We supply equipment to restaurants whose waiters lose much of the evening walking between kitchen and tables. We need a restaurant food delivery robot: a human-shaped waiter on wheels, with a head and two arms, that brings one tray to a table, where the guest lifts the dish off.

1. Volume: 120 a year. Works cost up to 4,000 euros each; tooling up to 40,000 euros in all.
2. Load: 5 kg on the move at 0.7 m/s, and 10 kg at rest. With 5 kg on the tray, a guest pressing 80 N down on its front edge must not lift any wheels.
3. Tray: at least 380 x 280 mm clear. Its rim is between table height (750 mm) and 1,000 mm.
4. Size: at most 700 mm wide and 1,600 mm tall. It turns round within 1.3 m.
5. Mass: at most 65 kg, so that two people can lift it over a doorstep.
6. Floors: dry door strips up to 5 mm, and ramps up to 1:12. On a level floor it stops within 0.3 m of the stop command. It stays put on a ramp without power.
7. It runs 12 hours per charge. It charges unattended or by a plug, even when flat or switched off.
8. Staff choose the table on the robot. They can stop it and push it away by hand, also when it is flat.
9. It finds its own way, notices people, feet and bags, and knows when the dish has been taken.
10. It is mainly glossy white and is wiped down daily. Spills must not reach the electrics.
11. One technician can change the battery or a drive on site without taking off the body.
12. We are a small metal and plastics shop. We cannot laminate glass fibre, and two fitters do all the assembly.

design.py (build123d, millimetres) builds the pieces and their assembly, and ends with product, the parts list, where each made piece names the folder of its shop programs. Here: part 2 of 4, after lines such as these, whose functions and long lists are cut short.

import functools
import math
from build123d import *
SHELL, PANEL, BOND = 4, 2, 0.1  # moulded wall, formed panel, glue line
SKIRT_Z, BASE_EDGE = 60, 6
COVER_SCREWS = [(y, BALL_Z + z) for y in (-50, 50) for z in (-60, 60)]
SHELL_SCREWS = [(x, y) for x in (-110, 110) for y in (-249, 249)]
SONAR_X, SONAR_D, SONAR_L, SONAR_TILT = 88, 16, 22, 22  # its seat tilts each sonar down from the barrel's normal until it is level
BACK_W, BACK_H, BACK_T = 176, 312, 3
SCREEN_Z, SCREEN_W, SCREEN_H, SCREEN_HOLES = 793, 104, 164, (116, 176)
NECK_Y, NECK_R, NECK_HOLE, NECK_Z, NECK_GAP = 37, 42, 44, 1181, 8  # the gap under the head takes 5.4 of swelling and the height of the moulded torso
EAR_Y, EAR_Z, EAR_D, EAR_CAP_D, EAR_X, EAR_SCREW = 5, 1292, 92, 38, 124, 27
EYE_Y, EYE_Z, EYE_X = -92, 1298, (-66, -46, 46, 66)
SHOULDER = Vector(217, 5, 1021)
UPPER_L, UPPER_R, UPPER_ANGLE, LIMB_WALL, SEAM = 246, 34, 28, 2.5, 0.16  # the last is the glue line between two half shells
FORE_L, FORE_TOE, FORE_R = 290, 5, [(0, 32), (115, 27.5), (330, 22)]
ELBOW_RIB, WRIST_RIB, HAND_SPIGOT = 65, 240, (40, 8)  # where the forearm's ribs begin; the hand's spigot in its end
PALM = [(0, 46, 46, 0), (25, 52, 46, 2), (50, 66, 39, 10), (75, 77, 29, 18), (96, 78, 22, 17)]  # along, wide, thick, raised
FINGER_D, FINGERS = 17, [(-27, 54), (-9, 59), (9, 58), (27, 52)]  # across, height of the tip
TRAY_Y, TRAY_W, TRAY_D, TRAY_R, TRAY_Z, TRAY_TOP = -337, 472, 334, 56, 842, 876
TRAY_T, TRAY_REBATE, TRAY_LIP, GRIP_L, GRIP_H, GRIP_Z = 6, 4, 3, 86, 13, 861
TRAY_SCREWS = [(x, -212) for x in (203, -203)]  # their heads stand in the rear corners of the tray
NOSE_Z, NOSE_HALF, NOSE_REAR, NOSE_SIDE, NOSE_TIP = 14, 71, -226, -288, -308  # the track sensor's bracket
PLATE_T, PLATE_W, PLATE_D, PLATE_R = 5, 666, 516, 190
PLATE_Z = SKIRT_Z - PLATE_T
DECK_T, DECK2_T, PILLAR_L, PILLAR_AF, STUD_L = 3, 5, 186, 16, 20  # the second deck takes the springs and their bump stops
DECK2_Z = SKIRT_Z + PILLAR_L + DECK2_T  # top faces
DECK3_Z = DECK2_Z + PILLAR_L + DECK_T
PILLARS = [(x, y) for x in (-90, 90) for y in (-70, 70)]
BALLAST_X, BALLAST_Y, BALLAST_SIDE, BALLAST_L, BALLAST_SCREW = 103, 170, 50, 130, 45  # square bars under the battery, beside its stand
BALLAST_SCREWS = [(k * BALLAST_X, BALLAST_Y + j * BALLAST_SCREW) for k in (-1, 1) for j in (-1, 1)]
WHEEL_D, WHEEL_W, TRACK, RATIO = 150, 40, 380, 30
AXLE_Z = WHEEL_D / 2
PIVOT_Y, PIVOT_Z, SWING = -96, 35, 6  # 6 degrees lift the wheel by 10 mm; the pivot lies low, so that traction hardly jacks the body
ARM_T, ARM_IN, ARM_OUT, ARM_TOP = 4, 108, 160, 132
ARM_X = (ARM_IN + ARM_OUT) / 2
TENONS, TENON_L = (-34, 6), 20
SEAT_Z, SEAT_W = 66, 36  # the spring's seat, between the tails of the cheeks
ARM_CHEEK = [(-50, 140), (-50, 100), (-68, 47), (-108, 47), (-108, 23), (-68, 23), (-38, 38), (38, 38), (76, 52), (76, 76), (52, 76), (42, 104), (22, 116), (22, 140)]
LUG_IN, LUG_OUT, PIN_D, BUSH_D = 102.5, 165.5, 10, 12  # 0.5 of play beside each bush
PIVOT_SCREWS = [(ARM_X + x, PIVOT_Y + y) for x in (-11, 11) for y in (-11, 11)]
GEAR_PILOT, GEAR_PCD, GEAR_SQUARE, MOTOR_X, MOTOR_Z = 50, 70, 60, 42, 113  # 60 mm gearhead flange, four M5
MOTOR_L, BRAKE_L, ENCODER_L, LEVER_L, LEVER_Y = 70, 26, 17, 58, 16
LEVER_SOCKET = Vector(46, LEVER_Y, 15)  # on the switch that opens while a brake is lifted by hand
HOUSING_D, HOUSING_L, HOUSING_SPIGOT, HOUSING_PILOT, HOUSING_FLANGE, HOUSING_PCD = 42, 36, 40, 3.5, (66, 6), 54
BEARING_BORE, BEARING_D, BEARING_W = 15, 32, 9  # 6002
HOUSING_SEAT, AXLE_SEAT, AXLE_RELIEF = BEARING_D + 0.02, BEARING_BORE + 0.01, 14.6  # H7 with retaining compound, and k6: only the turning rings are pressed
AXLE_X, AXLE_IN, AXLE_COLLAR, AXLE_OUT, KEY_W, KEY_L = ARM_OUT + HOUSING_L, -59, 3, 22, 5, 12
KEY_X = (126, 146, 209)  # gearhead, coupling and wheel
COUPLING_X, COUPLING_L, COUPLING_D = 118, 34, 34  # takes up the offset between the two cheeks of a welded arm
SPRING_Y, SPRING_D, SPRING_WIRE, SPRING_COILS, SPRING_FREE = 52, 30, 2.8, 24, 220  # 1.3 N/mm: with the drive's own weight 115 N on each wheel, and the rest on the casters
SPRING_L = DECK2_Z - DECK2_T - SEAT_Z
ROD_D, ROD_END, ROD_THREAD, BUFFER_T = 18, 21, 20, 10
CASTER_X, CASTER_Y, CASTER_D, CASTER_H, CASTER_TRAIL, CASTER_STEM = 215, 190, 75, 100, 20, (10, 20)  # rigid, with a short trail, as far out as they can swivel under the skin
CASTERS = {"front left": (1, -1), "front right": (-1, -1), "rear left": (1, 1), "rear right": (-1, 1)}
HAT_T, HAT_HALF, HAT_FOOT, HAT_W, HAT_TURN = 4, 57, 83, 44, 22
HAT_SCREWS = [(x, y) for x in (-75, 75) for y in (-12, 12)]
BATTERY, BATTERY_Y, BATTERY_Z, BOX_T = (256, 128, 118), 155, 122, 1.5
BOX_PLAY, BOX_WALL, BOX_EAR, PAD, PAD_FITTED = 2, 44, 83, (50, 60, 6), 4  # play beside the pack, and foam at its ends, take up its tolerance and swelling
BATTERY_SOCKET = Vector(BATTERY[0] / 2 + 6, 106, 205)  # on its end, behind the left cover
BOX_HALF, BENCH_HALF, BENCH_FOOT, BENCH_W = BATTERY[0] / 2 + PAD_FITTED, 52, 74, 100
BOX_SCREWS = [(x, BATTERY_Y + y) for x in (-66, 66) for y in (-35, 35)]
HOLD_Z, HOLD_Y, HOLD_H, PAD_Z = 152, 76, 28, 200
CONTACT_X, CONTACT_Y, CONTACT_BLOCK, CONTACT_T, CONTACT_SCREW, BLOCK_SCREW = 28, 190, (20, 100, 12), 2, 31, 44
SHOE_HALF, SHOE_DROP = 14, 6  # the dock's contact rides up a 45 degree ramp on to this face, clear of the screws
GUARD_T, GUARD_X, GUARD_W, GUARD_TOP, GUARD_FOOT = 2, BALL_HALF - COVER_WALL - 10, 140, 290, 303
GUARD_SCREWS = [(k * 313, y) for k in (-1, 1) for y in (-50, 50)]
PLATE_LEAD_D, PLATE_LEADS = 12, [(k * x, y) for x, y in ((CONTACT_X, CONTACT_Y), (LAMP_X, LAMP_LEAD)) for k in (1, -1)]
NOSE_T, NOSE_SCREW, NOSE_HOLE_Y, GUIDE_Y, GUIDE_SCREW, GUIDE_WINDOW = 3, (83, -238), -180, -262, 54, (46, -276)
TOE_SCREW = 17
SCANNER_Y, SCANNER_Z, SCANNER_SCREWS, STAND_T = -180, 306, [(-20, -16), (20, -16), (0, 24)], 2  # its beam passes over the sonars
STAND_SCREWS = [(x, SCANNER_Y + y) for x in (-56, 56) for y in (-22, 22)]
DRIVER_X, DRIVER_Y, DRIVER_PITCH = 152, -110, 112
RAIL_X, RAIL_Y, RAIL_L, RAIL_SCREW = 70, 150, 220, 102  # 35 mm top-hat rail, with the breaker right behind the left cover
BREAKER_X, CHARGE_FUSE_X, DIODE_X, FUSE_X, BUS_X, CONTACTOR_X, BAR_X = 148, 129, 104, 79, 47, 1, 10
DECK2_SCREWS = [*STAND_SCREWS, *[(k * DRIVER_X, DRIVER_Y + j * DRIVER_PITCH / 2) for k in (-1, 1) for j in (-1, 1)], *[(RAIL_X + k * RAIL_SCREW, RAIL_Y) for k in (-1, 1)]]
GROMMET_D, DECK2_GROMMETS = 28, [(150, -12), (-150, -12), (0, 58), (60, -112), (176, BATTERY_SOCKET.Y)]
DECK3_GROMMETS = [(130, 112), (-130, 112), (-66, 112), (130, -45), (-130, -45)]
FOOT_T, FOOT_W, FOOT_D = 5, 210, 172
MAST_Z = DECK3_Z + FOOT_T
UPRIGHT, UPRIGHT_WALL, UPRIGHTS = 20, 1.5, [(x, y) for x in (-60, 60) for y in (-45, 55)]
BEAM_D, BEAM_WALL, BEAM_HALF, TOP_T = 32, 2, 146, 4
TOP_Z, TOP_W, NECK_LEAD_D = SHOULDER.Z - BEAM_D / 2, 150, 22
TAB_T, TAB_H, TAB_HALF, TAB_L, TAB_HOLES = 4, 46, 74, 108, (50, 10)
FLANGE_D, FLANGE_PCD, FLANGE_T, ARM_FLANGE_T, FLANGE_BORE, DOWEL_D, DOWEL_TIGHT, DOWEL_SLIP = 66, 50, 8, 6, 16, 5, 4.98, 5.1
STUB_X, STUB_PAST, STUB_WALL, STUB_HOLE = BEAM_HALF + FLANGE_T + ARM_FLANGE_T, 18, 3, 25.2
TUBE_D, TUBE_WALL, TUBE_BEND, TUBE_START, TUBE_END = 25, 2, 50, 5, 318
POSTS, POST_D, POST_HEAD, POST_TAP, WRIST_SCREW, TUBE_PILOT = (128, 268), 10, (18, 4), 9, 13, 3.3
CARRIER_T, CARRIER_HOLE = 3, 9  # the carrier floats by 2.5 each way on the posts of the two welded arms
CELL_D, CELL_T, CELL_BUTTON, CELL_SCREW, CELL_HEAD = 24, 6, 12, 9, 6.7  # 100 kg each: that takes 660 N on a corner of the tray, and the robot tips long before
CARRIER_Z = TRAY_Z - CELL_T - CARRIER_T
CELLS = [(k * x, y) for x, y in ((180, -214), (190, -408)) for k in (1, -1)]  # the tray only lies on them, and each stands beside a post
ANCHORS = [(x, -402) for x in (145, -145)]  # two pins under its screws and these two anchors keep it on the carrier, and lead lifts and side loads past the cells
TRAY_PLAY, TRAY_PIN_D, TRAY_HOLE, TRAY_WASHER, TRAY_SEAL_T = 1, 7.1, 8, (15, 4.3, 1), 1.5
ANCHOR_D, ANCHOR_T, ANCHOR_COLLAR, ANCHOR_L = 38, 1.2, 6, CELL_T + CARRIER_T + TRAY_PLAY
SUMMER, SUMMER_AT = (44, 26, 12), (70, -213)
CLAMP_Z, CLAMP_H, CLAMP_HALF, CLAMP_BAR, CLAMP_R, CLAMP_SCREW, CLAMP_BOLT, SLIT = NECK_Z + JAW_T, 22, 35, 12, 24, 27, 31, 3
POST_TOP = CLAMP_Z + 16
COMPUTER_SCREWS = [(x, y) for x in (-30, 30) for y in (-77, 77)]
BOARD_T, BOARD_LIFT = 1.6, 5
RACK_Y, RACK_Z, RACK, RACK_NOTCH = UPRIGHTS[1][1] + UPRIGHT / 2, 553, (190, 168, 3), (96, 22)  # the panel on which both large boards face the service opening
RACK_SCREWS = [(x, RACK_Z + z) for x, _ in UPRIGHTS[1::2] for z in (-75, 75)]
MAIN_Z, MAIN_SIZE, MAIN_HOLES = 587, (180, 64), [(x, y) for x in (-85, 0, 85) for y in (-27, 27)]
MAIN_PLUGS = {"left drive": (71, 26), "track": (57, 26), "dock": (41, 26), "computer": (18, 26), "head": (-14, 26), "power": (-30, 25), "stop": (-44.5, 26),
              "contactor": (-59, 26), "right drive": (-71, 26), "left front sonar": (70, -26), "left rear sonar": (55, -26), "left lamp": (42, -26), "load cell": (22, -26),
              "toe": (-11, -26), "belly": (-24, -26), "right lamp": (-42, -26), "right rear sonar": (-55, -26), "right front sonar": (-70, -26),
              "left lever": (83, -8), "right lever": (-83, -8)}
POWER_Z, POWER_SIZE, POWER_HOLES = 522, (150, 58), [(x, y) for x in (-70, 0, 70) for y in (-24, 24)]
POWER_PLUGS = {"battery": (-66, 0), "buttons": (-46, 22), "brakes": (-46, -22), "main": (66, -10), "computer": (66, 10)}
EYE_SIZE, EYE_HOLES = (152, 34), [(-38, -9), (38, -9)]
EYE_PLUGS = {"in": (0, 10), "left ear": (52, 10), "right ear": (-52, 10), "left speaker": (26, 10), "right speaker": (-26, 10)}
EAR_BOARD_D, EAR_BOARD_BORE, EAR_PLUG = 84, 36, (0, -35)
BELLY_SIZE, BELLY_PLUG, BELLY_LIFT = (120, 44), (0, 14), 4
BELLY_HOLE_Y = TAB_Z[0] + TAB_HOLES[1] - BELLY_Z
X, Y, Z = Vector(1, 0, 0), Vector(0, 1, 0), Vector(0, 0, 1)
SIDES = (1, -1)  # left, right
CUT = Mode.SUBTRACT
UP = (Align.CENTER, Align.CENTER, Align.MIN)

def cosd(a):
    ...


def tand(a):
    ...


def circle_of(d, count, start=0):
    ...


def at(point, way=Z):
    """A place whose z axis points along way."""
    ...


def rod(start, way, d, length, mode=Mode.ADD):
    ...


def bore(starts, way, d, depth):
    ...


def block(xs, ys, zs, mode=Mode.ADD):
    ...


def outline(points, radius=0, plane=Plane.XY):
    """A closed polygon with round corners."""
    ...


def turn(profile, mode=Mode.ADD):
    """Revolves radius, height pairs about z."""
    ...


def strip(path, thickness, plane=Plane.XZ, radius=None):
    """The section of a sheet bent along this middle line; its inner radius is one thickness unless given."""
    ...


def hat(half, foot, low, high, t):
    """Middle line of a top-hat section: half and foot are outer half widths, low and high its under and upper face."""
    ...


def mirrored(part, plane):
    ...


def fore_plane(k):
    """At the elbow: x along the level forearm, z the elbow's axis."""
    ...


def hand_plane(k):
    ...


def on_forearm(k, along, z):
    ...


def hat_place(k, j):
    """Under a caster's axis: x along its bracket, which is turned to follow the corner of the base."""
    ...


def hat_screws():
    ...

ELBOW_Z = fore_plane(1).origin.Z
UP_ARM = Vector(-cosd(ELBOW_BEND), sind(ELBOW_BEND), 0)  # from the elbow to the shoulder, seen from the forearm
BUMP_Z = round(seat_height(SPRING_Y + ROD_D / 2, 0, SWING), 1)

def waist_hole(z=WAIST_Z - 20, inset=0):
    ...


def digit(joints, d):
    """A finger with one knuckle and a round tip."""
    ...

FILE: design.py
@functools.cache
def make_left_hand():
    """Palm up, fingers curled round the tray's front edge: x forward, y outward."""
    screw = hand_plane(1).to_local_coords(hand_plane(1).origin + fore_plane(1).y_dir)
    with BuildPart() as p:
        for x, wide, thick, raised in PALM:
            with BuildSketch(Plane.YZ.offset(x)):
                with Locations((0, raised)):
                    RectangleRounded(wide, thick, 0.46 * thick)
        loft()
        for y, tip in FINGERS:
            add(digit([(78, y, 17), (120, y, 15), (121, y, tip)], FINGER_D))
        add(digit([(36, 10, 8), (62, 40, 16), (88, 47, 20)], FINGER_D + 2))
        rod((0, 0, 0), -X, *HAND_SPIGOT)
        bore([(-HAND_SPIGOT[1], 0, 0)], X, TUBE_D + 0.4, HAND_SPIGOT[1] + TUBE_END - FORE_L + 1)
        chamfer(p.edges().filter_by(GeomType.CIRCLE).group_by(Axis.X)[0], 1)
        bore([(WRIST_SCREW, 0, 0)], screw, 4.5, 40)
        bore([X * WRIST_SCREW + screw * 17], screw, 9, 20)
    return p.part


def make_right_hand():
    return mirrored(make_left_hand(), Plane.XZ)


def make_tray_rim():
    """One strip of ash, steam-bent in a strap and stained; it is glued round the floor, and its ends to each other at the back."""
    with BuildPart() as p:
        with BuildSketch(Plane.XY.offset(TRAY_T - TRAY_REBATE)):
            RectangleRounded(TRAY_W, TRAY_D, TRAY_R)
            RectangleRounded(TRAY_W - 2 * TRAY_T, TRAY_D - 2 * TRAY_T, TRAY_R - TRAY_T, mode=CUT)
            with Locations((0, TRAY_D / 2)):
                Rectangle(0.2, 4 * TRAY_T, mode=CUT)
        extrude(amount=TRAY_TOP - TRAY_Z - TRAY_T + TRAY_REBATE)
        with BuildSketch(Plane.YZ):
            with Locations((0, GRIP_Z - TRAY_Z)):
                SlotOverall(GRIP_L, GRIP_H)
        extrude(amount=TRAY_W, both=True, mode=CUT)
    return p.part


def tray_outline(inset):
    with BuildSketch() as s:
        RectangleRounded(TRAY_W - 2 * inset, TRAY_D - 2 * inset, TRAY_R - inset)
    return s.sketch


def anchor_pockets():
    """Under the tray"""
    with BuildSketch() as s:
        with Locations(*[(x, y - TRAY_Y) for x, y in ANCHORS]):
            Circle(ANCHOR_D / 2 + 0.25)
    return s.sketch


def make_tray_floor():
    with BuildPart() as p:
        extrude(tray_outline(TRAY_LIP), TRAY_T - TRAY_REBATE)
        extrude(tray_outline(TRAY_T + BOND), TRAY_T)
        bore([(x, y - TRAY_Y, 0) for x, y in TRAY_SCREWS], Z, TRAY_HOLE, TRAY_T)
        extrude(anchor_pockets(), ANCHOR_T, mode=CUT)
    return p.part


def make_tray_seal():
    """Closed-cell foam under a tray screw's washer: it keeps spills out of the hole, and the tray from rattling"""
    return ring(TRAY_WASHER[0], TRAY_PIN_D, TRAY_SEAL_T)


# ---------------------------------------------------------------- chassis
def round_holes(*groups):
    """Cuts groups of (diameter, centres) from the sketch at hand."""
    for d, centres in groups:
        with Locations(*centres):
            Circle(d / 2, mode=CUT)


def make_bottom_plate():
    """A whole drive passes down through each window."""
    window = [(8, -44), (ARM_IN - 4, -44), (ARM_IN - 4, -74), (ARM_OUT + 4, -74), (ARM_OUT + 12, -84), (232, -84), (232, 84), (ARM_IN - 4, 84), (ARM_IN - 4, 44), (8, 44)]
    with BuildPart() as p:
        with BuildSketch():
            RectangleRounded(PLATE_W, PLATE_D, PLATE_R)
            for k in SIDES:
                add(outline([(k * x, y) for x, y in window][::k], 5), mode=CUT)
            with Locations(*[hat_place(k, j) * Pos(0, 50 * j) for k, j in CASTERS.values()]):  # the casters swivel in these notches
                SlotCenterToCenter(100, 2 * HAT_HALF, rotation=90, mode=CUT)
            round_holes((70, [(0, NOSE_HOLE_Y)]), (50, [(0, -85), (0, 85)]),  # air, and the leads of the nose's sensors
                        (9, PILLARS + BALLAST_SCREWS), (PLATE_LEAD_D, PLATE_LEADS), (4, [(k * TOE_SCREW, NOSE_SCREW[1]) for k in SIDES]),
                        (4.5, SHELL_SCREWS + [(k * CONTACT_X, CONTACT_Y + j * BLOCK_SCREW) for k in SIDES for j in SIDES]),
                        (5, hat_screws() + BOX_SCREWS + GUARD_SCREWS + [(k * x, y) for k in SIDES for x, y in [*PIVOT_SCREWS, NOSE_SCREW]]))
        extrude(amount=PLATE_T)
    return p.part


def make_second_deck():
    with BuildPart() as p:
        with BuildSketch():
            RectangleRounded(400, 430, 50)
            round_holes((9, PILLARS + [(k * ARM_X, SPRING_Y) for k in SIDES]), (4, DECK2_SCREWS), (GROMMET_D, DECK2_GROMMETS))
        extrude(amount=DECK2_T)
    return p.part


def make_third_deck():
    with BuildPart() as p:
        with BuildSketch():
            add(waist_hole(0, 2))
            round_holes((9, PILLARS), (GROMMET_D, DECK3_GROMMETS), (110, [(0, 0)]))
        extrude(amount=DECK_T)
    return p.part


PILLAR_TAP, RELIEF_R, RELIEF_L = 20, 3.1, 2.5


def make_pillar():
    with BuildPart() as p:
        with BuildSketch():
            RegularPolygon(PILLAR_AF / 2, 6, major_radius=False)
        extrude(amount=PILLAR_L)
        turn([(r, PILLAR_L + z) for r, z in ((0, 0), (RELIEF_R, 0), (RELIEF_R, RELIEF_L), (4, RELIEF_L), (4, STUD_L - 1), (3, STUD_L), (0, STUD_L))])
        tapped(8, 1.25, PILLAR_TAP, 0, 1)
    return p.part


def tapped(d, pitch, depth, z, way, x=0):
    """A blind tapped hole along z, from the face at z, with the drill's point."""
    core, deep = (d - pitch) / 2, depth + 3 * pitch
    steps = ((0, 0), (d / 2, 0), (d / 2, depth), (core, depth), (core, deep), (0, deep + core / tand(59)))
    revolve(outline([(x + r, z + way * h) for r, h in steps], plane=Plane.XZ), Axis((x, 0, 0), Z), mode=CUT)


def make_ballast_bar():
    """Keeps the rear casters down when a guest leans on the tray."""
    with BuildPart() as p:
        block((-BALLAST_L / 2, BALLAST_L / 2), (-BALLAST_SIDE / 2, BALLAST_SIDE / 2), (0, BALLAST_SIDE))
        for k in SIDES:
            tapped(8, 1.25, PILLAR_TAP, 0, 1, k * BALLAST_SCREW)
    return p.part


def make_caster_bracket():
    with BuildPart() as p:
        extrude(strip(hat(HAT_HALF + HAT_T, HAT_FOOT, SKIRT_Z, CASTER_H + HAT_T, HAT_T), HAT_T), HAT_W / 2, both=True)
        fillet(p.edges().filter_by(Axis.Z).filter_by(lambda e: abs(e.center().X) > HAT_FOOT - 1), 8)
        bore([(0, 0, CASTER_H)], Z, CASTER_STEM[0] + 0.5, HAT_T)
        bore([(x, y, SKIRT_Z) for x, y in HAT_SCREWS], Z, 5.5, HAT_T)
    return p.part


def make_pivot_bracket():
    """Hangs under the bottom plate."""
    half, rise = (LUG_OUT - LUG_IN - ARM_T) / 2, PLATE_Z - PIVOT_Z
    with BuildPart() as p:
        extrude(strip([(-half, rise + 20), (-half, ARM_T / 2), (half, ARM_T / 2), (half, rise + 20)], ARM_T), 18, both=True)
        extrude(outline([(-18, -20), (18, -20), (18, rise - 4), (10, rise + 12), (-10, rise + 12), (-18, rise - 4)], 8, Plane.YZ), 50, both=True, mode=Mode.INTERSECT)
        bore([(-50, 0, rise)], X, PIN_D, 100)
        bore([(x - ARM_X, y - PIVOT_Y, 0) for x, y in PIVOT_SCREWS], Z, 5.5, ARM_T)
    return p.part


def gear_screws():
    return [(y, AXLE_Z + z) for y, z in circle_of(GEAR_PCD, 4, 45)]


def mortises(*centres):
    with Locations(*[(y, top - ARM_T / 2) for y, top in centres]):
        Rectangle(TENON_L + 0.2, ARM_T + 0.2, mode=CUT)


@functools.cache
def make_left_swing_arm():
    """The outer cheek, which carries the axle, and the web over the coupling."""
    outer, top = ARM_OUT - ARM_T / 2, ARM_TOP - ARM_T / 2
    with BuildPart() as p:
        extrude(strip([(ARM_IN + ARM_T, top), (outer, top), (outer, 0)], ARM_T), 150, both=True)
        with BuildSketch(Plane.YZ):
            add(outline(ARM_CHEEK, 6))
            mortises((SPRING_Y, SEAT_Z))
        extrude(amount=200, mode=Mode.INTERSECT)
        for y in TENONS:
            block((ARM_IN, ARM_IN + ARM_T), (y - TENON_L / 2, y + TENON_L / 2), (ARM_TOP - ARM_T, ARM_TOP))
        bore([(ARM_OUT, 0, AXLE_Z)], -X, HOUSING_SPIGOT + 0.3, ARM_T)
        bore([(ARM_OUT, PIVOT_Y, PIVOT_Z)], -X, BUSH_D, ARM_T)
        bore([(ARM_OUT, y, z) for y, z in gear_screws()], -X, 10, ARM_T)  # the driver's way to the gearhead screws
        bore([(ARM_OUT, y, AXLE_Z + z) for y, z in circle_of(HOUSING_PCD, 4)], -X, 4, ARM_T)
    return p.part


def make_motor_plate():
    """The inner cheek of a swing arm, welded to the tenons of its web and of the spring's seat."""
    with BuildPart() as p:
        with BuildSketch():
            add(outline(ARM_CHEEK, 6))
            round_holes((GEAR_PILOT + 0.3, [(0, AXLE_Z)]), (BUSH_D, [(PIVOT_Y, PIVOT_Z)]), (5.5, gear_screws()))
            mortises(*[(y, ARM_TOP) for y in TENONS], (SPRING_Y, SEAT_Z))
        extrude(amount=ARM_T)
    return p.part


def make_spring_seat():
    """Tenoned into both cheeks; the spring's rod passes through its slot."""
    with BuildPart() as p:
        with BuildSketch():
            Rectangle(ARM_OUT - ARM_IN - 2 * ARM_T, SEAT_W)
            Rectangle(ARM_OUT - ARM_IN, TENON_L)
            with Locations((0, 1)):
                SlotOverall(19, 9, rotation=90, mode=CUT)
        extrude(amount=ARM_T)
    return p.part


def make_right_swing_arm():
    return mirrored(make_left_swing_arm(), Plane.YZ)


PIN_L, PIN_R, PIN_GROOVE = LUG_OUT - LUG_IN + 0.5, PIN_D / 2 - 0.02, (4, 1.05)  # radius and width for DIN 6799
PIN_HEAD = [(7.5, 3), (8, 2.5), (8, 0)]
PIN_SHANK = [(PIN_R, 0), (PIN_R, -PIN_L - 3), (PIN_R - 1, -PIN_L - 4)]


def groove(radius, width, z):
    """A clip's groove, from z downward."""
    turn([(radius, z), (radius + 2, z), (radius + 2, z - width), (radius, z - width)], CUT)


def make_pivot_pin():
    with BuildPart() as p:
        turn([(0, PIN_HEAD[0][1]), *PIN_HEAD, *PIN_SHANK, (0, PIN_SHANK[-1][1])])
        groove(*PIN_GROOVE, -PIN_L)
    return p.part


HOUSING_OUT = [(HOUSING_SPIGOT / 2 - 0.5, -HOUSING_PILOT), (HOUSING_SPIGOT / 2, 0.5 - HOUSING_PILOT), (HOUSING_SPIGOT / 2, 0), (HOUSING_FLANGE[0] / 2, 0), (HOUSING_FLANGE[0] / 2, HOUSING_FLANGE[1]),
               (HOUSING_D / 2, HOUSING_FLANGE[1]), (HOUSING_D / 2, HOUSING_L - 1), (HOUSING_D / 2 - 1, HOUSING_L)]
HOUSING_BORE = 28


def make_bearing_housing():
    with BuildPart() as p:
        turn([(HOUSING_BORE / 2, -HOUSING_PILOT), *HOUSING_OUT, (HOUSING_BORE / 2, HOUSING_L)])
        for z, way in ((-HOUSING_PILOT, 1), (HOUSING_L, -1)):
            turn([(r, z + way * h) for r, h in ((0, 0), (HOUSING_SEAT / 2 + 0.5, 0), (HOUSING_SEAT / 2, 0.5), (HOUSING_SEAT / 2, BEARING_W), (0, BEARING_W))], CUT)
        bore([(x, y, 0) for x, y in circle_of(HOUSING_PCD, 4)], Z, 4.5, HOUSING_FLANGE[1])
    return p.part


CLIP_Z, SEAT_R, AXLE_TAP = -HOUSING_L - HOUSING_PILOT, BEARING_BORE / 2, 14
AXLE_GROOVE, AXLE_SLIP, KEY_DEPTH = (7.15, 1.1), SEAT_R - 0.01, 3  # radius and width for DIN 471
AXLE_INNER = [(SEAT_R - 0.8, AXLE_IN), (AXLE_SLIP, AXLE_IN + 0.8), (AXLE_SLIP, CLIP_Z - 1), (AXLE_SEAT / 2, CLIP_Z - 0.1), (AXLE_SEAT / 2, 0), (10, 0), (10, AXLE_COLLAR)]
AXLE_WAIST = [(AXLE_SEAT / 2, CLIP_Z + BEARING_W), (AXLE_RELIEF / 2, CLIP_Z + BEARING_W + 1), (AXLE_RELIEF / 2, -BEARING_W - 1), (AXLE_SEAT / 2, -BEARING_W)]  # between the two seats
AXLE_OUTER = [(AXLE_SLIP, AXLE_COLLAR), (AXLE_SLIP, AXLE_OUT - 0.8), (SEAT_R - 0.8, AXLE_OUT)]


def keyway(z, radius):
    """A DIN 6885 keyway on the +x side of a shaft."""
    with BuildSketch(Plane((radius - KEY_DEPTH, 0, z), x_dir=Z, z_dir=X)) as s:
        SlotOverall(KEY_L, KEY_W)
    extrude(s.sketch, KEY_W, mode=CUT)


def make_axle():
    with BuildPart() as p:
        turn([(0, AXLE_IN), *AXLE_INNER[:4], *AXLE_WAIST, *AXLE_INNER[4:], *AXLE_OUTER, (0, AXLE_OUT)])
        groove(*AXLE_GROOVE, CLIP_Z)
        tapped(6, 1, AXLE_TAP, AXLE_OUT, -1)
        for x in KEY_X[1:]:
            keyway(x - AXLE_X, SEAT_R)
    return p.part


ROD_GUIDE, ROD_L, ROD_TAP = round(DECK2_Z - DECK2_T - BUMP_Z - BUFFER_T, 1), DECK2_Z - DECK2_T - ROD_END, 16
SPRING_ROD = [(ROD_D / 2, 0), (ROD_D / 2, 1 - ROD_GUIDE), (ROD_D / 2 - 1, -ROD_GUIDE), (4, -ROD_GUIDE), (4, 1 - ROD_L), (3, -ROD_L)]


def make_spring_rod():
    with BuildPart() as p:
        turn([(0, 0), *SPRING_ROD, (0, -ROD_L)])
        tapped(8, 1.25, ROD_TAP, 0, -1)
    return p.part


def ring(outer, inner, height):
    with BuildPart() as p:
        with BuildSketch():
            Circle(outer / 2)
            Circle(inner / 2, mode=CUT)
        extrude(amount=height)
    return p.part


def make_spring():
    return ring(SPRING_D, SPRING_D - 2 * SPRING_WIRE, SPRING_L)


def make_buffer():
    return ring(ROD_D, 7.8, BUFFER_T)


def make_battery_stand():
    """Lifts the battery over the rear casters."""
    with BuildPart() as p:
        extrude(strip(hat(BENCH_HALF, BENCH_FOOT, SKIRT_Z, BATTERY_Z - BOX_T, BOX_T), BOX_T), BENCH_W / 2, both=True)
        bore([(x, y - BATTERY_Y, SKIRT_Z) for x, y in BOX_SCREWS], Z, 6, BOX_T)
    return p.part


def make_battery_box():
    """A channel, welded on its stand. The ends of its walls turn outward: they lead the pack in, and take the clamps' screws."""
    half, end, floor = BATTERY[1] / 2 + BOX_PLAY + BOX_T / 2, BOX_HALF - BOX_T / 2, BATTERY_Z - BOX_T / 2
    with BuildPart() as p:
        extrude(strip([(-half, BATTERY_Z + BOX_WALL), (-half, floor), (half, floor), (half, BATTERY_Z + BOX_WALL)], BOX_T, Plane.YZ), end - 6, both=True)
        for j in SIDES:
            extrude(strip([(-end, j * BOX_EAR), (-end, j * half), (end, j * half), (end, j * BOX_EAR)], BOX_T, Plane.XY.offset(HOLD_Z)), HOLD_H / 2, both=True)
        bore([(x, y - BATTERY_Y, BATTERY_Z) for x, y in BOX_SCREWS], -Z, 12, BOX_T)  # the driver's way to the stand's screws
        bore([(-200, j * HOLD_Y, HOLD_Z) for j in SIDES], X, 5.4, 400)
    return p.part


def make_battery_clamp():
    """Pushed down on one end of the battery, which slides out through the side once this is off."""
    half, top = BOX_HALF + BOX_T / 2, BATTERY_Z + BATTERY[2] + BOX_T / 2
    with BuildPart() as p:
        extrude(strip([(half - 28, top), (half, top), (half, HOLD_Z)], BOX_T), PAD[0] / 2 + 5, both=True)
        block((BOX_HALF, BOX_HALF + BOX_T), (-BOX_EAR, BOX_EAR), (HOLD_Z - HOLD_H / 2, HOLD_Z + HOLD_H / 2))
        fillet(p.edges().filter_by(Axis.X).filter_by(lambda e: e.center().Z < HOLD_Z + HOLD_H), 4)
        with BuildSketch(Plane.YZ.offset(BOX_HALF)):
            with Locations(*[(j * HOLD_Y, HOLD_Z) for j in SIDES]):
                SlotOverall(10, 4.5, rotation=90)
        extrude(amount=BOX_T, mode=CUT)
    return p.part


def make_battery_pad():
    with BuildPart() as p:
        with BuildSketch():
            RectangleRounded(*PAD[:2], 4)
        extrude(amount=PAD[2])
    return p.part


def make_contact_block():
    with BuildPart() as p:
        Box(*CONTACT_BLOCK, align=UP)
        bore([(0, 0, 0)], Z, 6, CONTACT_BLOCK[2])
        bore([(0, j * y, 0) for j in SIDES for y in (CONTACT_SCREW, BLOCK_SCREW)], Z, 4, CONTACT_BLOCK[2])
    return p.part


def make_charging_contact():
    """A shoe with a ramp at each end; its lead is soldered to its back."""
    t = CONTACT_T
    right = [(SHOE_HALF, t / 2), (SHOE_HALF + SHOE_DROP, SHOE_DROP + t / 2), (CONTACT_SCREW + 7, SHOE_DROP + t / 2)]
    with BuildPart() as p:
        extrude(strip([(-y, z) for y, z in right[::-1]] + right, t, Plane.YZ), CONTACT_BLOCK[0] / 2 - 1, both=True)
        bore([(0, j * CONTACT_SCREW, SHOE_DROP) for j in SIDES], Z, 4.5, t)
    return p.part


def make_wheel_guard():
    x = GUARD_X - GUARD_T / 2
    with BuildPart() as p:
        extrude(strip([(GUARD_FOOT, SKIRT_Z + GUARD_T / 2), (x, SKIRT_Z + GUARD_T / 2), (x, GUARD_TOP)], GUARD_T), GUARD_W / 2, both=True)
        fillet(p.edges().filter_by(Axis.X).group_by(Axis.Z)[-1], 12)
        bore([(x, y, SKIRT_Z) for x, y in GUARD_SCREWS if x > 0], Z, 5.5, GUARD_T)
        bore([(GUARD_X, y, z) for y, z in COVER_SCREWS], -X, 7.1, GUARD_T)
    return p.part


def make_track_bracket():
    """Hangs under the nose. The track sensor reads the floor through a window, which is open to the rear so that no metal rings its coil."""
    t, foot, root = NOSE_T, NOSE_SCREW[0] + 10, NOSE_HALF - 2 * NOSE_T
    right = [(NOSE_HALF - t / 2, NOSE_Z + t / 2), (NOSE_HALF - t / 2, PLATE_Z - t / 2), (foot, PLATE_Z - t / 2)]
    with BuildPart() as p:
        extrude(strip([(-x, z) for x, z in right[::-1]] + right, t), 400)
        side = [(NOSE_REAR, 0), (NOSE_SIDE, 0), (NOSE_SIDE, NOSE_Z + 10), (NOSE_SCREW[1] - 14, PLATE_Z - 10), (NOSE_SCREW[1] - 14, SKIRT_Z), (NOSE_REAR, SKIRT_Z)]
        extrude(outline(side, plane=Plane.YZ), 200, both=True, mode=Mode.INTERSECT)
        with BuildSketch(Plane.XY.offset(NOSE_Z)):
            with BuildLine():
                tip = ThreePointArc((3 - root, NOSE_SIDE), (0, NOSE_TIP), (root - 3, NOSE_SIDE))
                Line(tip @ 0, tip @ 1)
            make_face()
        extrude(amount=t, dir=Z)
        with BuildSketch(Plane.XY.offset(NOSE_Z)):
            with Locations((0, NOSE_TIP + 16)):
                SlotOverall(36, 12)
            with Locations((0, GUIDE_WINDOW[1] + 40)):
                RectangleRounded(2 * GUIDE_WINDOW[0], 80, 4)
        extrude(amount=t, mode=CUT)
        bore([(k * GUIDE_SCREW, GUIDE_Y, NOSE_Z) for k in SIDES], Z, 4.5, t)
        bore([(k * NOSE_SCREW[0], NOSE_SCREW[1], PLATE_Z) for k in SIDES], -Z, 5.5, t)
    return p.part


def make_scanner_bracket():
    with BuildPart() as p:
        extrude(strip(hat(42, 66, DECK2_Z, SCANNER_Z, STAND_T), STAND_T), 33, both=True)
        bore([(x, y - SCANNER_Y, DECK2_Z) for x, y in STAND_SCREWS], Z, 4.5, STAND_T)
        bore([(x, y, SCANNER_Z) for x, y in SCANNER_SCREWS], -Z, 3.4, STAND_T)
    return p.part


# ---------------------------------------------------------------- mast and arm frames
def make_mast_foot():
    with BuildPart() as p:
        with BuildSketch():
            RectangleRounded(FOOT_W, FOOT_D, 12)
            RectangleRounded(76, 120, 12, mode=CUT)
            round_holes((9, PILLARS), (4, COMPUTER_SCREWS), (6, UPRIGHTS))  # the last vent the tubes
        extrude(amount=FOOT_T)
    return p.part


UPRIGHT_L = TOP_Z - TOP_T - MAST_Z


def make_mast_upright():
    with BuildPart() as p:
        with BuildSketch():
            RectangleRounded(UPRIGHT, UPRIGHT, 2 * UPRIGHT_WALL)
            RectangleRounded(UPRIGHT - 2 * UPRIGHT_WALL, UPRIGHT - 2 * UPRIGHT_WALL, UPRIGHT_WALL, mode=CUT)
        extrude(amount=UPRIGHT_L)
        bore([(0, 0, z - MAST_Z) for _, z in RACK_SCREWS[:2]], Y, TUBE_PILOT, UPRIGHT)
    return p.part


def board_posts():
    """x, z of the posts under both large boards."""
    return [(x, z - v) for z, holes in ((MAIN_Z, MAIN_HOLES), (POWER_Z, POWER_HOLES)) for x, v in holes]


def make_board_panel():
    """Its notch bridges the computer."""
    with BuildPart() as p:
        with BuildSketch():
            RectangleRounded(*RACK[:2], 6)
            with Locations((0, RACK[1] / 2)):
                RectangleRounded(RACK_NOTCH[0], 2 * RACK_NOTCH[1], 4, mode=CUT)
            round_holes(*[(d, [(x, RACK_Z - z) for x, z in centres]) for d, centres in ((4.2, board_posts()), (5, RACK_SCREWS))])
        extrude(amount=RACK[2])
    return p.part


def make_mast_top():
    with BuildPart() as p:
        with BuildSketch():
            with Locations((0, SHOULDER.Y)):
                RectangleRounded(TOP_W, 130, 6)
            round_holes((NECK_LEAD_D, [(0, NECK_Y)]))
        extrude(amount=TOP_T)
    return p.part


def make_beam_cheek():
    """Leads the tray's moment from the shoulder beam into the mast top."""
    foot = -BEAM_D / 2 - TOP_T - 6
    with BuildPart() as p:
        with BuildSketch():
            add(outline([(-56, foot), (56, foot), (56, foot + 14), (16, 26), (-16, 26), (-56, foot + 14)], 5))
            round_holes((BEAM_D + 0.3, [(0, 0)]))
        extrude(amount=TOP_T)
    return p.part


def pipe(length, wall=BEAM_WALL):
    turn([(BEAM_D / 2 - wall, 0), (BEAM_D / 2, 0), (BEAM_D / 2, length), (BEAM_D / 2 - wall, length)])


def make_shoulder_beam():
    with BuildPart() as p:
        pipe(2 * BEAM_HALF)
    return p.part


def make_neck_post():
    with BuildPart() as p:
        pipe(POST_TOP - TOP_Z)
    return p.part


STUB_L = SHOULDER.X + STUB_PAST - STUB_X


def make_arm_stub():
    with BuildPart() as p:
        pipe(STUB_L, STUB_WALL)
        bore([(0, 0, STUB_L - STUB_PAST)], X, STUB_HOLE, BEAM_D)
    return p.part


def flange(thickness, middle_hole, screw_hole, dowel_hole):
    with BuildPart() as p:
        with BuildSketch():
            Circle(FLANGE_D / 2)
            round_holes((middle_hole, [(0, 0)]), (screw_hole, circle_of(FLANGE_PCD, 4, 45)), (dowel_hole, [(-FLANGE_PCD / 2, 0)]))
        extrude(amount=thickness)
    return p.part


def make_shoulder_flange():
    return flange(FLANGE_T, FLANGE_BORE, 6, DOWEL_SLIP)


def make_arm_flange():
    """It carries the dowel, so that nothing on the mast stands in the torso's way."""
    return flange(ARM_FLANGE_T, FLANGE_BORE + 0.2, 6.6, DOWEL_TIGHT)


def make_mast_tab():
    half = TAB_HALF - TAB_T / 2
    with BuildPart() as p:
        extrude(strip([(-half, -TAB_L), (-half, -TAB_T / 2), (half, -TAB_T / 2), (half, -TAB_L)], TAB_T, Plane.XY), TAB_H / 2, both=True)
        bore([(k * TAB_HOLES[0], 0, z) for k in SIDES for z in (TAB_HOLES[1], -1.5 * TAB_HOLES[1])], -Y, 4, TAB_T)
    return p.part


def make_arm_tube():
    """Round the elbow, as the forearm shells are. Flange, stub, tube and posts of both arms are welded in one jig, which holds the flanges and the posts' threads."""
    with BuildPart() as p:
        with BuildLine() as path:
            FilletPolyline(UP_ARM * (UPPER_L - TUBE_START), (0, 0), (TUBE_END, 0), radius=TUBE_BEND)
        with BuildSketch(Plane(path.line @ 0, z_dir=path.line % 0)):
            Circle(TUBE_D / 2)
            Circle(TUBE_D / 2 - TUBE_WALL, mode=CUT)
        sweep(path=path.line)
        bore([(FORE_L + WRIST_SCREW, 0, 0)], Y, TUBE_PILOT, TUBE_D)
    return p.part


POST_L = round(CARRIER_Z - ELBOW_Z - TUBE_D / 2, 1)
POST = [(POST_D / 2, 0), (POST_D / 2, POST_L - POST_HEAD[1]), (POST_HEAD[0] / 2, POST_L - POST_HEAD[1]), (POST_HEAD[0] / 2, POST_L)]


def make_carrier_post():
    with BuildPart() as p:
        turn([(0, 0), *POST, (0, POST_L)])
        tapped(4, 0.7, POST_TAP, POST_L, -1)
    return p.part


def carrier_screws():
    return [on_forearm(k, along, CARRIER_Z) for k in SIDES for along in POSTS]


def cell_screws():
    return [(x, y + j * CELL_SCREW) for x, y in CELLS for j in SIDES]


def make_tray_carrier():
    """A frame from arm to arm, with a load cell in each corner."""
    right = [(220, -195), (220, -250), (208, -425)]
    with BuildPart() as p:
        with BuildSketch():
            add(outline([(-x, y) for x, y in right] + right[::-1], 8))
            add(outline([(-180, -380), (180, -380), (180, -232), (-180, -232)], 10), mode=CUT)
            round_holes((CARRIER_HOLE, [(v.X, v.Y) for v in carrier_screws()] + ANCHORS), (TRAY_PIN_D, TRAY_SCREWS))
        extrude(amount=CARRIER_T)
        with Locations(*[at((x, y, 0), -Z) for x, y in cell_screws()]):
            CounterSinkHole(3.4 / 2, CELL_HEAD / 2, CARRIER_T, 90)
    return p.part


CLAMP_LUG, CLAMP_BORE, CLAMP_LIP = (12, CLAMP_BOLT + 8), BEAM_D + 0.2, BEAM_D - 6


def clamp_outline():
    right = [(CLAMP_HALF, -CLAMP_R), (CLAMP_HALF, CLAMP_BAR - CLAMP_R), (CLAMP_R, CLAMP_BAR - CLAMP_R), (CLAMP_R, CLAMP_R - 4), (CLAMP_LUG[0], CLAMP_R - 4), CLAMP_LUG]
    return outline(right + [(-x, y) for x, y in right[::-1]], 4.5)


def make_head_bracket():
    """A slit collar that sits on the end of the neck post."""
    with BuildPart() as p:
        extrude(clamp_outline(), CLAMP_H, dir=Z)
        bore([(0, 0, 0)], Z, CLAMP_BORE, POST_TOP - CLAMP_Z)
        bore([(0, 0, 0)], Z, CLAMP_LIP, CLAMP_H)
        block((-SLIT / 2, SLIT / 2), (0, 50), (0, CLAMP_H), CUT)
        bore([(0, CLAMP_BOLT, CLAMP_H / 2)], X, 5.5, 20)
        bore([(0, CLAMP_BOLT, CLAMP_H / 2)], -X, 5, 20)
        bore([(k * CLAMP_SCREW, CLAMP_BAR / 2 - CLAMP_R, 0) for k in SIDES], Z, 5, CLAMP_H)
    return p.part


# ---------------------------------------------------------------- boards
def board(size, holes, d=3.2):
    with BuildPart() as p:
        with BuildSketch():
            RectangleRounded(*size, 2)
            round_holes((d, holes))
        extrude(amount=BOARD_T)
    return p.part


def make_main_board():
    return board(MAIN_SIZE, MAIN_HOLES)


def make_power_board():
    return board(POWER_SIZE, POWER_HOLES)


def make_eye_board():
    return board(EYE_SIZE, EYE_HOLES)


def make_belly_board():
    return board(BELLY_SIZE, [(k * TAB_HOLES[0], BELLY_HOLE_Y) for k in SIDES], 4.3)

def make_ear_board():
    with BuildPart() as p:
        with BuildSketch():
            Circle(EAR_BOARD_D / 2)
            round_holes((EAR_BOARD_BORE, [(0, 0)]), (3.2, [(k * EAR_SCREW, 0) for k in SIDES]))
        extrude(amount=BOARD_T)
    return p.part


# ---------------------------------------------------------------- standard parts
def hexagon(across, z0, z1, mode=Mode.ADD):
    extrude(outline(circle_of(across / cosd(30), 6), plane=Plane.XY.offset(z0)), z1 - z0, dir=Z, mode=mode)


def make_cap_screw(d, length):
    """ISO 4762"""
    head, key = {3: (5.5, 2.5), 4: (7, 3), 5: (8.5, 4), 6: (10, 5), 8: (13, 6)}[d]
    with BuildPart() as p:
        turn([(0, -length), (0.4 * d, -length), (d / 2, 0.1 * d - length), (d / 2, 0), (head / 2, 0), (head / 2, 0.9 * d), (0.45 * head, d), (0, d)])
        hexagon(key, 0.45 * d, d, CUT)
    return p.part


def make_button_screw(d, length):
    """ISO 7380"""
    head, high = 1.9 * d, 0.55 * d
    with BuildPart() as p:
        turn([(0, -length), (0.4 * d, -length), (d / 2, 0.1 * d - length), (d / 2, 0), (head / 2, 0), (head / 2, 0.15 * high), (0.45 * head, 0.4 * high), (0.22 * head, high), (0, high)])
        hexagon(0.6 * d, 0.4 * high, high, CUT)
    return p.part


def make_countersunk_screw(d, length, head):
    """ISO 10642"""
    with BuildPart() as p:
        turn([(0, -length), (0.4 * d, -length), (d / 2, 0.1 * d - length), (d / 2, (d - head) / 2), (head / 2, 0), (0, 0)])
        hexagon(2 * d / 3, -0.4 * d, 0, CUT)
    return p.part


def make_tapping_screw(length):
    """ISO 7049, 4.2"""
    return make_plain([(0, -length), (0.4, -length), (2.1, 3.4 - length), (2.1, 0), (4, 0), (4, 2), (2.6, 3.5), (0, 3.5)])


def make_plain(profile):
    with BuildPart() as p:
        turn(profile)
    return p.part


def make_nut(d, across, high, collar=0):
    with BuildPart() as p:
        hexagon(across, 0, high)
        if collar:
            rod((0, 0, high), Z, 0.9 * across, collar)
        bore([(0, 0, 0)], Z, d, high + collar)
    return p.part


def make_key():
    with BuildPart() as p:
        with BuildSketch(Plane((0, 0, 0), x_dir=Z, z_dir=X)):
            SlotOverall(KEY_L, KEY_W)
        extrude(amount=KEY_W)
    return p.part


def make_pin_clip():
    """DIN 6799, for a groove of 8"""
    with BuildPart() as p:
        add(ring(16, 8, 1))
        extrude(outline([(0, -3.6), (3, -3.6), (9, -5), (9, 5), (3, 3.6), (0, 3.6)]), 1, dir=Z, mode=CUT)
    return p.part


def make_circlip():
    """DIN 471, for a shaft of 15"""
    with BuildPart() as p:
        add(ring(18.7, 14.3, 1))
        block((0, 10), (-1, 1), (0, 1), CUT)
    return p.part


# ---------------------------------------------------------------- bought units
def square(side, z0, z1, corner=5):
    with BuildSketch(Plane.XY.offset(z0)) as s:
        Rectangle(side, side)
        chamfer(s.vertices(), corner)
    extrude(s.sketch, z1 - z0)


MOTOR_BACK = MOTOR_X - ARM_IN  # from the gearhead's face to the motor's axis


def make_gearhead():
    half = GEAR_SQUARE / 2
    with BuildPart() as p:
        square(GEAR_SQUARE, -12, 0, 2)
        rod((0, 0, 3), -Z, GEAR_PILOT, 3)
        rod((0, 0, 0), -Z, GEAR_SQUARE - 2, -MOTOR_BACK)
        square(GEAR_SQUARE, MOTOR_BACK - half, MOTOR_BACK + half, 3)
        block((half - 3, MOTOR_Z - AXLE_Z), (-half, half), (MOTOR_BACK - half, MOTOR_BACK + half))
        bore([(0, 0, 3)], -Z, 17.1, 13.1 - MOTOR_BACK)
        bore([(0, 0, MOTOR_BACK)], X, 16.1, 50)
        bore([(x, y, 0) for x, y in circle_of(GEAR_PCD, 4, 45)], -Z, 5, 10)
    return p.part


def make_gearhead_output():
    with BuildPart() as p:
        turn([(0, MOTOR_BACK - 10), (8.5, MOTOR_BACK - 10), (8.5, 4), (7, 4), (7, 24.5), (6.5, 25), (0, 25)])
        keyway(KEY_X[0] - ARM_IN, 7)
    return p.part


def make_gearhead_input():
    return make_plain([(0, 8.8 + AXLE_Z - MOTOR_Z), (8, 8.8 + AXLE_Z - MOTOR_Z), (8, -1), (4, -1), (4, -18), (0, -18)])


def make_motor_stator():
    with BuildPart() as p:
        square(GEAR_SQUARE, 0, MOTOR_L, 6)
        block((GEAR_SQUARE / 2, GEAR_SQUARE / 2 + 8), (-10, 10), (MOTOR_L - 26, MOTOR_L - 10))  # socket for the phases
        bore([(0, 0, 12)], Z, 31, MOTOR_L - 24)
        bore([(0, 0, 0)], Z, 8.1, MOTOR_L)
    return p.part


def make_motor_rotor():
    top = MOTOR_L + BRAKE_L + ENCODER_L - 5
    return make_plain([(0, -18), (4, -18), (4, 12.1), (15, 12.1), (15, MOTOR_L - 12.1), (4, MOTOR_L - 12.1), (4, top), (0, top)])


def make_motor_brake():
    with BuildPart() as p:
        turn([(4.5, 0), (28, 0), (28, 7), (26, 7), (26, 10), (28, 10), (28, BRAKE_L), (4.5, BRAKE_L)])
        block((24, 35), (-6, 6), (12, 21))  # socket
        block((18, LEVER_L), (LEVER_Y - 2, LEVER_Y + 2), (2, 7))  # the latching hand release points at the side cover
    return p.part


def make_lever_switch():
    """On the brake's side, with its plunger on the hand release."""
    x, y, z = LEVER_SOCKET
    with BuildPart() as p:
        block((18, x), (y - 4, y + 4), (z - 5, z + 5))
        rod((x - 8, y, z), -Z, 3, 8)
        bore([(0, 0, 0)], Z, 56, BRAKE_L)
    return p.part


def make_motor_encoder():
    with BuildPart() as p:
        turn([(4.5, 0), (22, 0), (22, ENCODER_L - 2), (20, ENCODER_L), (0, ENCODER_L), (0, ENCODER_L - 4), (4.5, ENCODER_L - 4)])
        block((18, 30), (-8, 8), (3, 13))  # socket
    return p.part


SET_SCREWS = ((KEY_X[0], 7), (KEY_X[1], AXLE_SLIP))  # where, and on what radius, they bear


def make_coupling():
    r = COUPLING_D / 2
    with BuildPart() as p:
        turn([(7, 0), (r, 0), (r, 16), (r - 1, 16), (r - 1, 18), (r, 18), (r, COUPLING_L), (SEAT_R, COUPLING_L), (SEAT_R, 17), (7, 17)])
        block((0, 9.3), (-KEY_W / 2, KEY_W / 2), (0, 17), CUT)
        block((0, 9.8), (-KEY_W / 2, KEY_W / 2), (17, COUPLING_L), CUT)
        bore([(0, 0, x - COUPLING_X) for x, _ in SET_SCREWS], -X, 4, r)
    return p.part


HUB_X, HUB_L, RIM_R = AXLE_X + AXLE_COLLAR - TRACK / 2, 20, 62


def make_wheel_hub():
    half = WHEEL_W / 2
    with BuildPart() as p:
        turn([(SEAT_R, HUB_X), (17, HUB_X), (19, HUB_X + 3), (RIM_R - 5, HUB_X + 3), (RIM_R - 4, -half), (RIM_R, -half), (RIM_R, half), (RIM_R - 5, half),
              (RIM_R - 6, half - 3), (19, half - 3), (17, HUB_X + HUB_L), (SEAT_R, HUB_X + HUB_L)])
        block((0, 9.8), (-KEY_W / 2, KEY_W / 2), (HUB_X, HUB_X + HUB_L), CUT)
    return p.part


def make_wheel_tyre():
    with BuildPart() as p:
        turn([(RIM_R, -WHEEL_W / 2), (WHEEL_D / 2, -WHEEL_W / 2), (WHEEL_D / 2, WHEEL_W / 2), (RIM_R, WHEEL_W / 2)])
        fillet(p.edges().filter_by(GeomType.CIRCLE).group_by(SortBy.RADIUS)[-1], 6)
    return p.part


def make_caster_plate():
    r, top = CASTER_STEM[0] / 2, CASTER_H + CASTER_STEM[1]
    return make_plain([(0, top), (r - 1, top), (r, top - 1), (r, CASTER_H), (21, CASTER_H), (23, CASTER_H - 3), (23, CASTER_H - 10), (6, CASTER_H - 10), (6, CASTER_H - 16.2),
                       (10, CASTER_H - 16.2), (10, CASTER_H - 19), (0, CASTER_H - 19)])


def make_caster_fork():
    top, axle = CASTER_H - 10.1, CASTER_D / 2
    with BuildPart() as p:
        extrude(outline([(-18, top - 1), (-14, top - 18), (CASTER_TRAIL - 6, axle - 10), (CASTER_TRAIL + 11, axle - 8), (CASTER_TRAIL + 5, top - 1)], 4, Plane.YZ), 17.5, both=True)
        block((-14.5, 14.5), (-50, 50), (0, top - 6), CUT)
        rod((0, 0, top), -Z, 50, 6)
        bore([(0, 0, top)], -Z, 12.1, 6)
        rod((-20, CASTER_TRAIL, axle), X, 8, 40)
        for k in SIDES:
            rod((k * 12.7, CASTER_TRAIL, axle), X * k, 13, 8)
    return p.part


def make_caster_wheel():
    with BuildPart() as p:
        turn([(4.05, -12.5), (CASTER_D / 2, -12.5), (CASTER_D / 2, 12.5), (4.05, 12.5)])
        fillet(p.edges().filter_by(GeomType.CIRCLE).group_by(SortBy.RADIUS)[-1], 7)
    return p.part


def make_battery():
    with BuildPart() as p:
        Box(*BATTERY, align=UP)
        fillet(p.edges(), 3)
        x, y, z = BATTERY_SOCKET - (0, BATTERY_Y, BATTERY_Z)
        block((BATTERY[0] / 2, x), (y - 8, y + 8), (z - 5, z + 5))  # keyed two-pole socket
    return p.part


def make_motor_driver():
    with BuildPart() as p:
        block((-38, 38), (-DRIVER_PITCH / 2 - 5, DRIVER_PITCH / 2 + 5), (0, 3))
        block((-38, 38), (-48, 48), (3, 26))
        for x in range(-6, 38, 7):  # fins
            block((x, x + 2), (-48, 48), (26, 34))
        block((-34, -20), (-44, 44), (26, 34))  # sockets
        bore([(0, j * DRIVER_PITCH / 2, 0) for j in SIDES], Z, 4.5, 3)
    return p.part


def make_rail():
    half = [(12.5, 1), (12.5, 7.5), (17.5, 7.5), (17.5, 6.5), (13.5, 6.5), (13.5, 0)]
    with BuildPart() as p:
        extrude(outline(half + [(-y, z) for y, z in half[::-1]], plane=Plane.YZ), RAIL_L / 2, both=True)
        bore([(k * RAIL_SCREW, 0, 0) for k in SIDES], Z, 4.5, 1)
    return p.part


def make_rail_module(width, height):
    """A device that clips round the lips of the rail, with terminals at both ends."""
    half = [(17.5, 7.5), (17.5, 6.5), (17, 6.5), (18, 3), (40, 3), (40, 44), (22, 44), (22, height)]
    with BuildPart() as p:
        extrude(outline(half + [(-y, z) for y, z in half[::-1]], plane=Plane.YZ), width / 2, both=True)
    return p.part


def make_terminal_bar():
    with BuildPart() as p:
        block((-3, 3), (-40, 40), (16, 44))
        block((-3, 3), (-10, 10), (12, 16))
    return p.part


def make_terminal_block():
    with BuildPart() as p:
        add(make_rail_module(44, 47))
        with Locations((-BAR_X, 0), (BAR_X, 0)):
            add(make_terminal_bar(), mode=CUT)
        for k in SIDES:  # entries from above
            block((k * BAR_X - 3, k * BAR_X + 3), (-11, 17), (44, 47), CUT)
    return p.part


def make_scanner():
    with BuildPart() as p:
        turn([(0, 0), (35, 0), (35, 20), (33, 22), (33, 40), (30, 43), (0, 43)])
        block((-8, 8), (30, 40), (4, 14))  # socket
        bore([(x, y, 0) for x, y in SCANNER_SCREWS], Z, 3, 8)
    return p.part


def make_sonar():
    r = SONAR_D / 2
    return make_plain([(0, 1), (r - 2, 1), (r - 2, 1.5), (r + 0.5, 1.5), (r + 1.5, 0), (r, 0), (r, 4 - SONAR_L), (4, -SONAR_L), (0, -SONAR_L)])


def make_track_sensor():
    with BuildPart() as p:
        Box(120, 22, 20, align=UP)
        chamfer(p.edges().group_by(Axis.Z)[-1], 3)
        bore([(k * GUIDE_SCREW, 0, 0) for k in SIDES], Z, 4, 9)
    return p.part


def make_toe_sensor():
    """Looks ahead from under the skirt: it sees feet and bags, and misses the floor at a step"""
    with BuildPart() as p:
        block((-TOE_SCREW - 5, TOE_SCREW + 5), (-6, 6), (-3, 0))
        block((-11, 11), (-20, 6), (-13, 0))
        bore([(0, -20, -7)], Y, 8, 0.5)
        bore([(k * TOE_SCREW, 0, 0) for k in SIDES], -Z, 4.5, 3)
    return p.part


def make_load_cell():
    """Screwed down by its ring, and loaded on its button."""
    r = CELL_D / 2
    with BuildPart() as p:
        turn([(0, 0.5), (6, 0.5), (6, 0), (r, 0), (r, CELL_T - 1), (CELL_BUTTON / 2, CELL_T - 1), (CELL_BUTTON / 2, CELL_T), (0, CELL_T)])
        bore([(0, j * CELL_SCREW, 0) for j in SIDES], Z, 3, CELL_T)
    return p.part


def make_tray_anchor():
    r, collar = ANCHOR_D / 2, ANCHOR_COLLAR / 2
    return make_plain([(0, 0), (2, 0), (2, -ANCHOR_L), (collar, -ANCHOR_L), (collar, 0), (r, 0), (r, ANCHOR_T), (0, ANCHOR_T)])


def make_summing_box():
    with BuildPart() as p:
        Box(*SUMMER, align=UP)
        fillet(p.edges().filter_by(Axis.Z), 3)
    return p.part


def make_socket(d, length, nose):
    """A sealed panel socket: flange, threaded neck, and a nose for its plug."""
    r = d / 2
    return make_plain([(0, -length - 5), (r - 1, -length - 5), (r - 1, -length), (r, -length), (r, 0), (r + 2, 0), (r + 2, 1.5), (r - 1, 1.5), (r - 1, nose), (r - 2, nose), (r - 2, 1), (0, 1)])


def make_floor_lamp():
    with BuildPart() as p:
        block((-6, 6), (-90, 90), (-4, 0))
    return p.part


def make_computer():
    with BuildPart() as p:
        block((-44, 44), (-84, 84), (0, 2))
        block((-44, 44), (-66, 66), (2, 30))
        for x in range(-20, 44, 7):  # fins
            block((x, x + 2), (-66, 66), (30, 40))
        block((-42, -26), (-60, 60), (30, 38))  # sockets
        turn([(0, 30), (4, 30), (4, 130), (2.5, 134), (0, 134)])  # aerial
        bore([(x, y, 0) for x, y in COMPUTER_SCREWS], Z, 4.5, 2)
    return p.part


def make_touch_screen():
    with BuildPart() as p:
        block((-SCREEN_W / 2, SCREEN_W / 2), (-SCREEN_H / 2, SCREEN_H / 2), (0, BACK_T + 1))
        fillet(p.edges().filter_by(Axis.Z), 3)
        block((-64, 64), (-94, 94), (-14, 0))
        bore([(k * SCREEN_HOLES[0] / 2, j * SCREEN_HOLES[1] / 2, 0) for k in SIDES for j in SIDES], -Z, 3, 8)
    return p.part


def make_stop_button():
    return make_plain([(0, -45), (10, -45), (10, -14), (11, -14), (11, 0), (15, 0), (15, 10), (9, 10), (9, 16), (20, 18), (20, 24), (12, 29), (0, 30)])


def make_push_button():
    return make_plain([(0, -35), (10, -35), (10, -14), (11, -14), (11, 0), (12.5, 0), (11.5, 2), (8, 2), (8, 1.5), (0, 1.5)])


SPEAKER_LUG = 2


def make_speaker():
    with BuildPart() as p:
        turn([(0, -6), (7, -6), (17, 0), (20, 0), (20, -4), (12, -10), (12, -18), (0, -18)])
        for k in SIDES:
            block((k * 18, k * (EAR_SCREW + 5)), (-5, 5), (-SPEAKER_LUG, 0))
        bore([(k * EAR_SCREW, 0, 0) for k in SIDES], -Z, 3.4, SPEAKER_LUG)
    return p.part


def make_grommet(t):
    r = GROMMET_D / 2
    return make_plain([(r - 3, 2), (r + 1.5, 2), (r + 1.5, 0), (r, 0), (r, -t), (r + 1.5, -t), (r, -t - 2), (r - 3, -t - 2)])


def make_cable_bush(d, length=TOP_T):
    r = d / 2
    return make_plain([(r - 1, 1.5), (r + 1.5, 1.5), (r + 1.5, 0), (r, 0), (r, 0.5 - length), (r - 0.5, -length), (r - 1, -length)])


# ---------------------------------------------------------------- wiring
CABLE_BEND = 3.8  # diameters


def lead(d, colour, *corners):
    """A cable on the frame, round these corners."""
    points = [Vector(c) for c in corners]
    ways = [(b - a).normalized() for a, b in zip(points, points[1:])]
    through = [(points[0], ways[0])]
    for corner, before, after in zip(points[1:], ways, ways[1:]):
        back = CABLE_BEND * d * tand(before.get_angle(after) / 2)
        through += [(corner - before * back, before), (corner + after * back, after)]
    through.append((points[-1], ways[-1]))
    return {"d": d, "finish": f"{colour} rubber", "through": [["frame", list(p), list(way)] for p, way in through]}


def rise(x, y, low, high):
    return [(x, y, low), (x, y, high)]


def from_board(middle, plug, y, beside=0):
    """Out of a plug of a board on the panel, back to y."""
    return [(plug[0], v, middle - plug[1] + beside) for v in (RACK_Y + RACK[2] + BOARD_LIFT + BOARD_T, y)]


def from_main(name, y):
    return from_board(MAIN_Z, MAIN_PLUGS[name], y)


def from_power(name, y, beside=0):
    return from_board(POWER_Z, POWER_PLUGS[name], y, beside)


def down(k, slot, bottom):
    """Through one of eight places in a rear grommet of the third deck."""
    u, v = [*circle_of(14, 7), (0, 0)][slot]
    return rise(k * (DECK3_GROMMETS[0][0] + u), DECK3_GROMMETS[0][1] + v, DECK3_Z + 30, bottom)


def to_driver(k, y, z):
    return rise(k * (DRIVER_X - 27), DRIVER_Y + y, z, DECK2_Z + 34)


def to_computer(y, z):
    return rise(-34, y, z, MAST_Z + 38)


def from_eyes(name, y):
    x, z = EYE_PLUGS[name]
    return [(x, EYE_Y, EYE_Z + z), (x, y, EYE_Z + z)]


def motor_lead(k, side, d, socket, slot, driver_y, top):
    """From a socket that rides on the swing arm, in a slack loop through the second deck to the driver."""
    x, y = k * (DECK2_GROMMETS[0][0] + slot[0]), DECK2_GROMMETS[0][1] + slot[1]
    cable = lead(d, "black", *rise(x, y, DECK2_Z - 8, top), *to_driver(k, driver_y, top))
    cable["through"].insert(0, [f"{side} suspension", [k * (MOTOR_X + socket[0]), 0, MOTOR_Z + socket[1]], [k, 0, 0]])
    return cable


def lever_lead(k, side):
    """From the switch on a brake, in a slack loop beside the motor's leads, and through both decks to the main board."""
    x, y, board_end = k * (DECK2_GROMMETS[0][0] + 2), DECK2_GROMMETS[0][1] + 8 * k, from_main(f"{side} lever", 100)[::-1]
    up = k * (DECK3_GROMMETS[3][0] + 6), DECK3_GROMMETS[3][1]
    cable = lead(3, "yellow", *rise(x, y, DECK2_Z - 8, 275), (k * 170, y, 335), *rise(*up, 420, board_end[0][2]), (up[0], *board_end[0][1:]), *board_end)
    cable["through"].insert(0, [f"{side} suspension", [k * (MOTOR_X + LEVER_SOCKET.X), k * LEVER_SOCKET.Y, MOTOR_Z + MOTOR_L + LEVER_SOCKET.Z], [k, 0, 0]])
    return cable
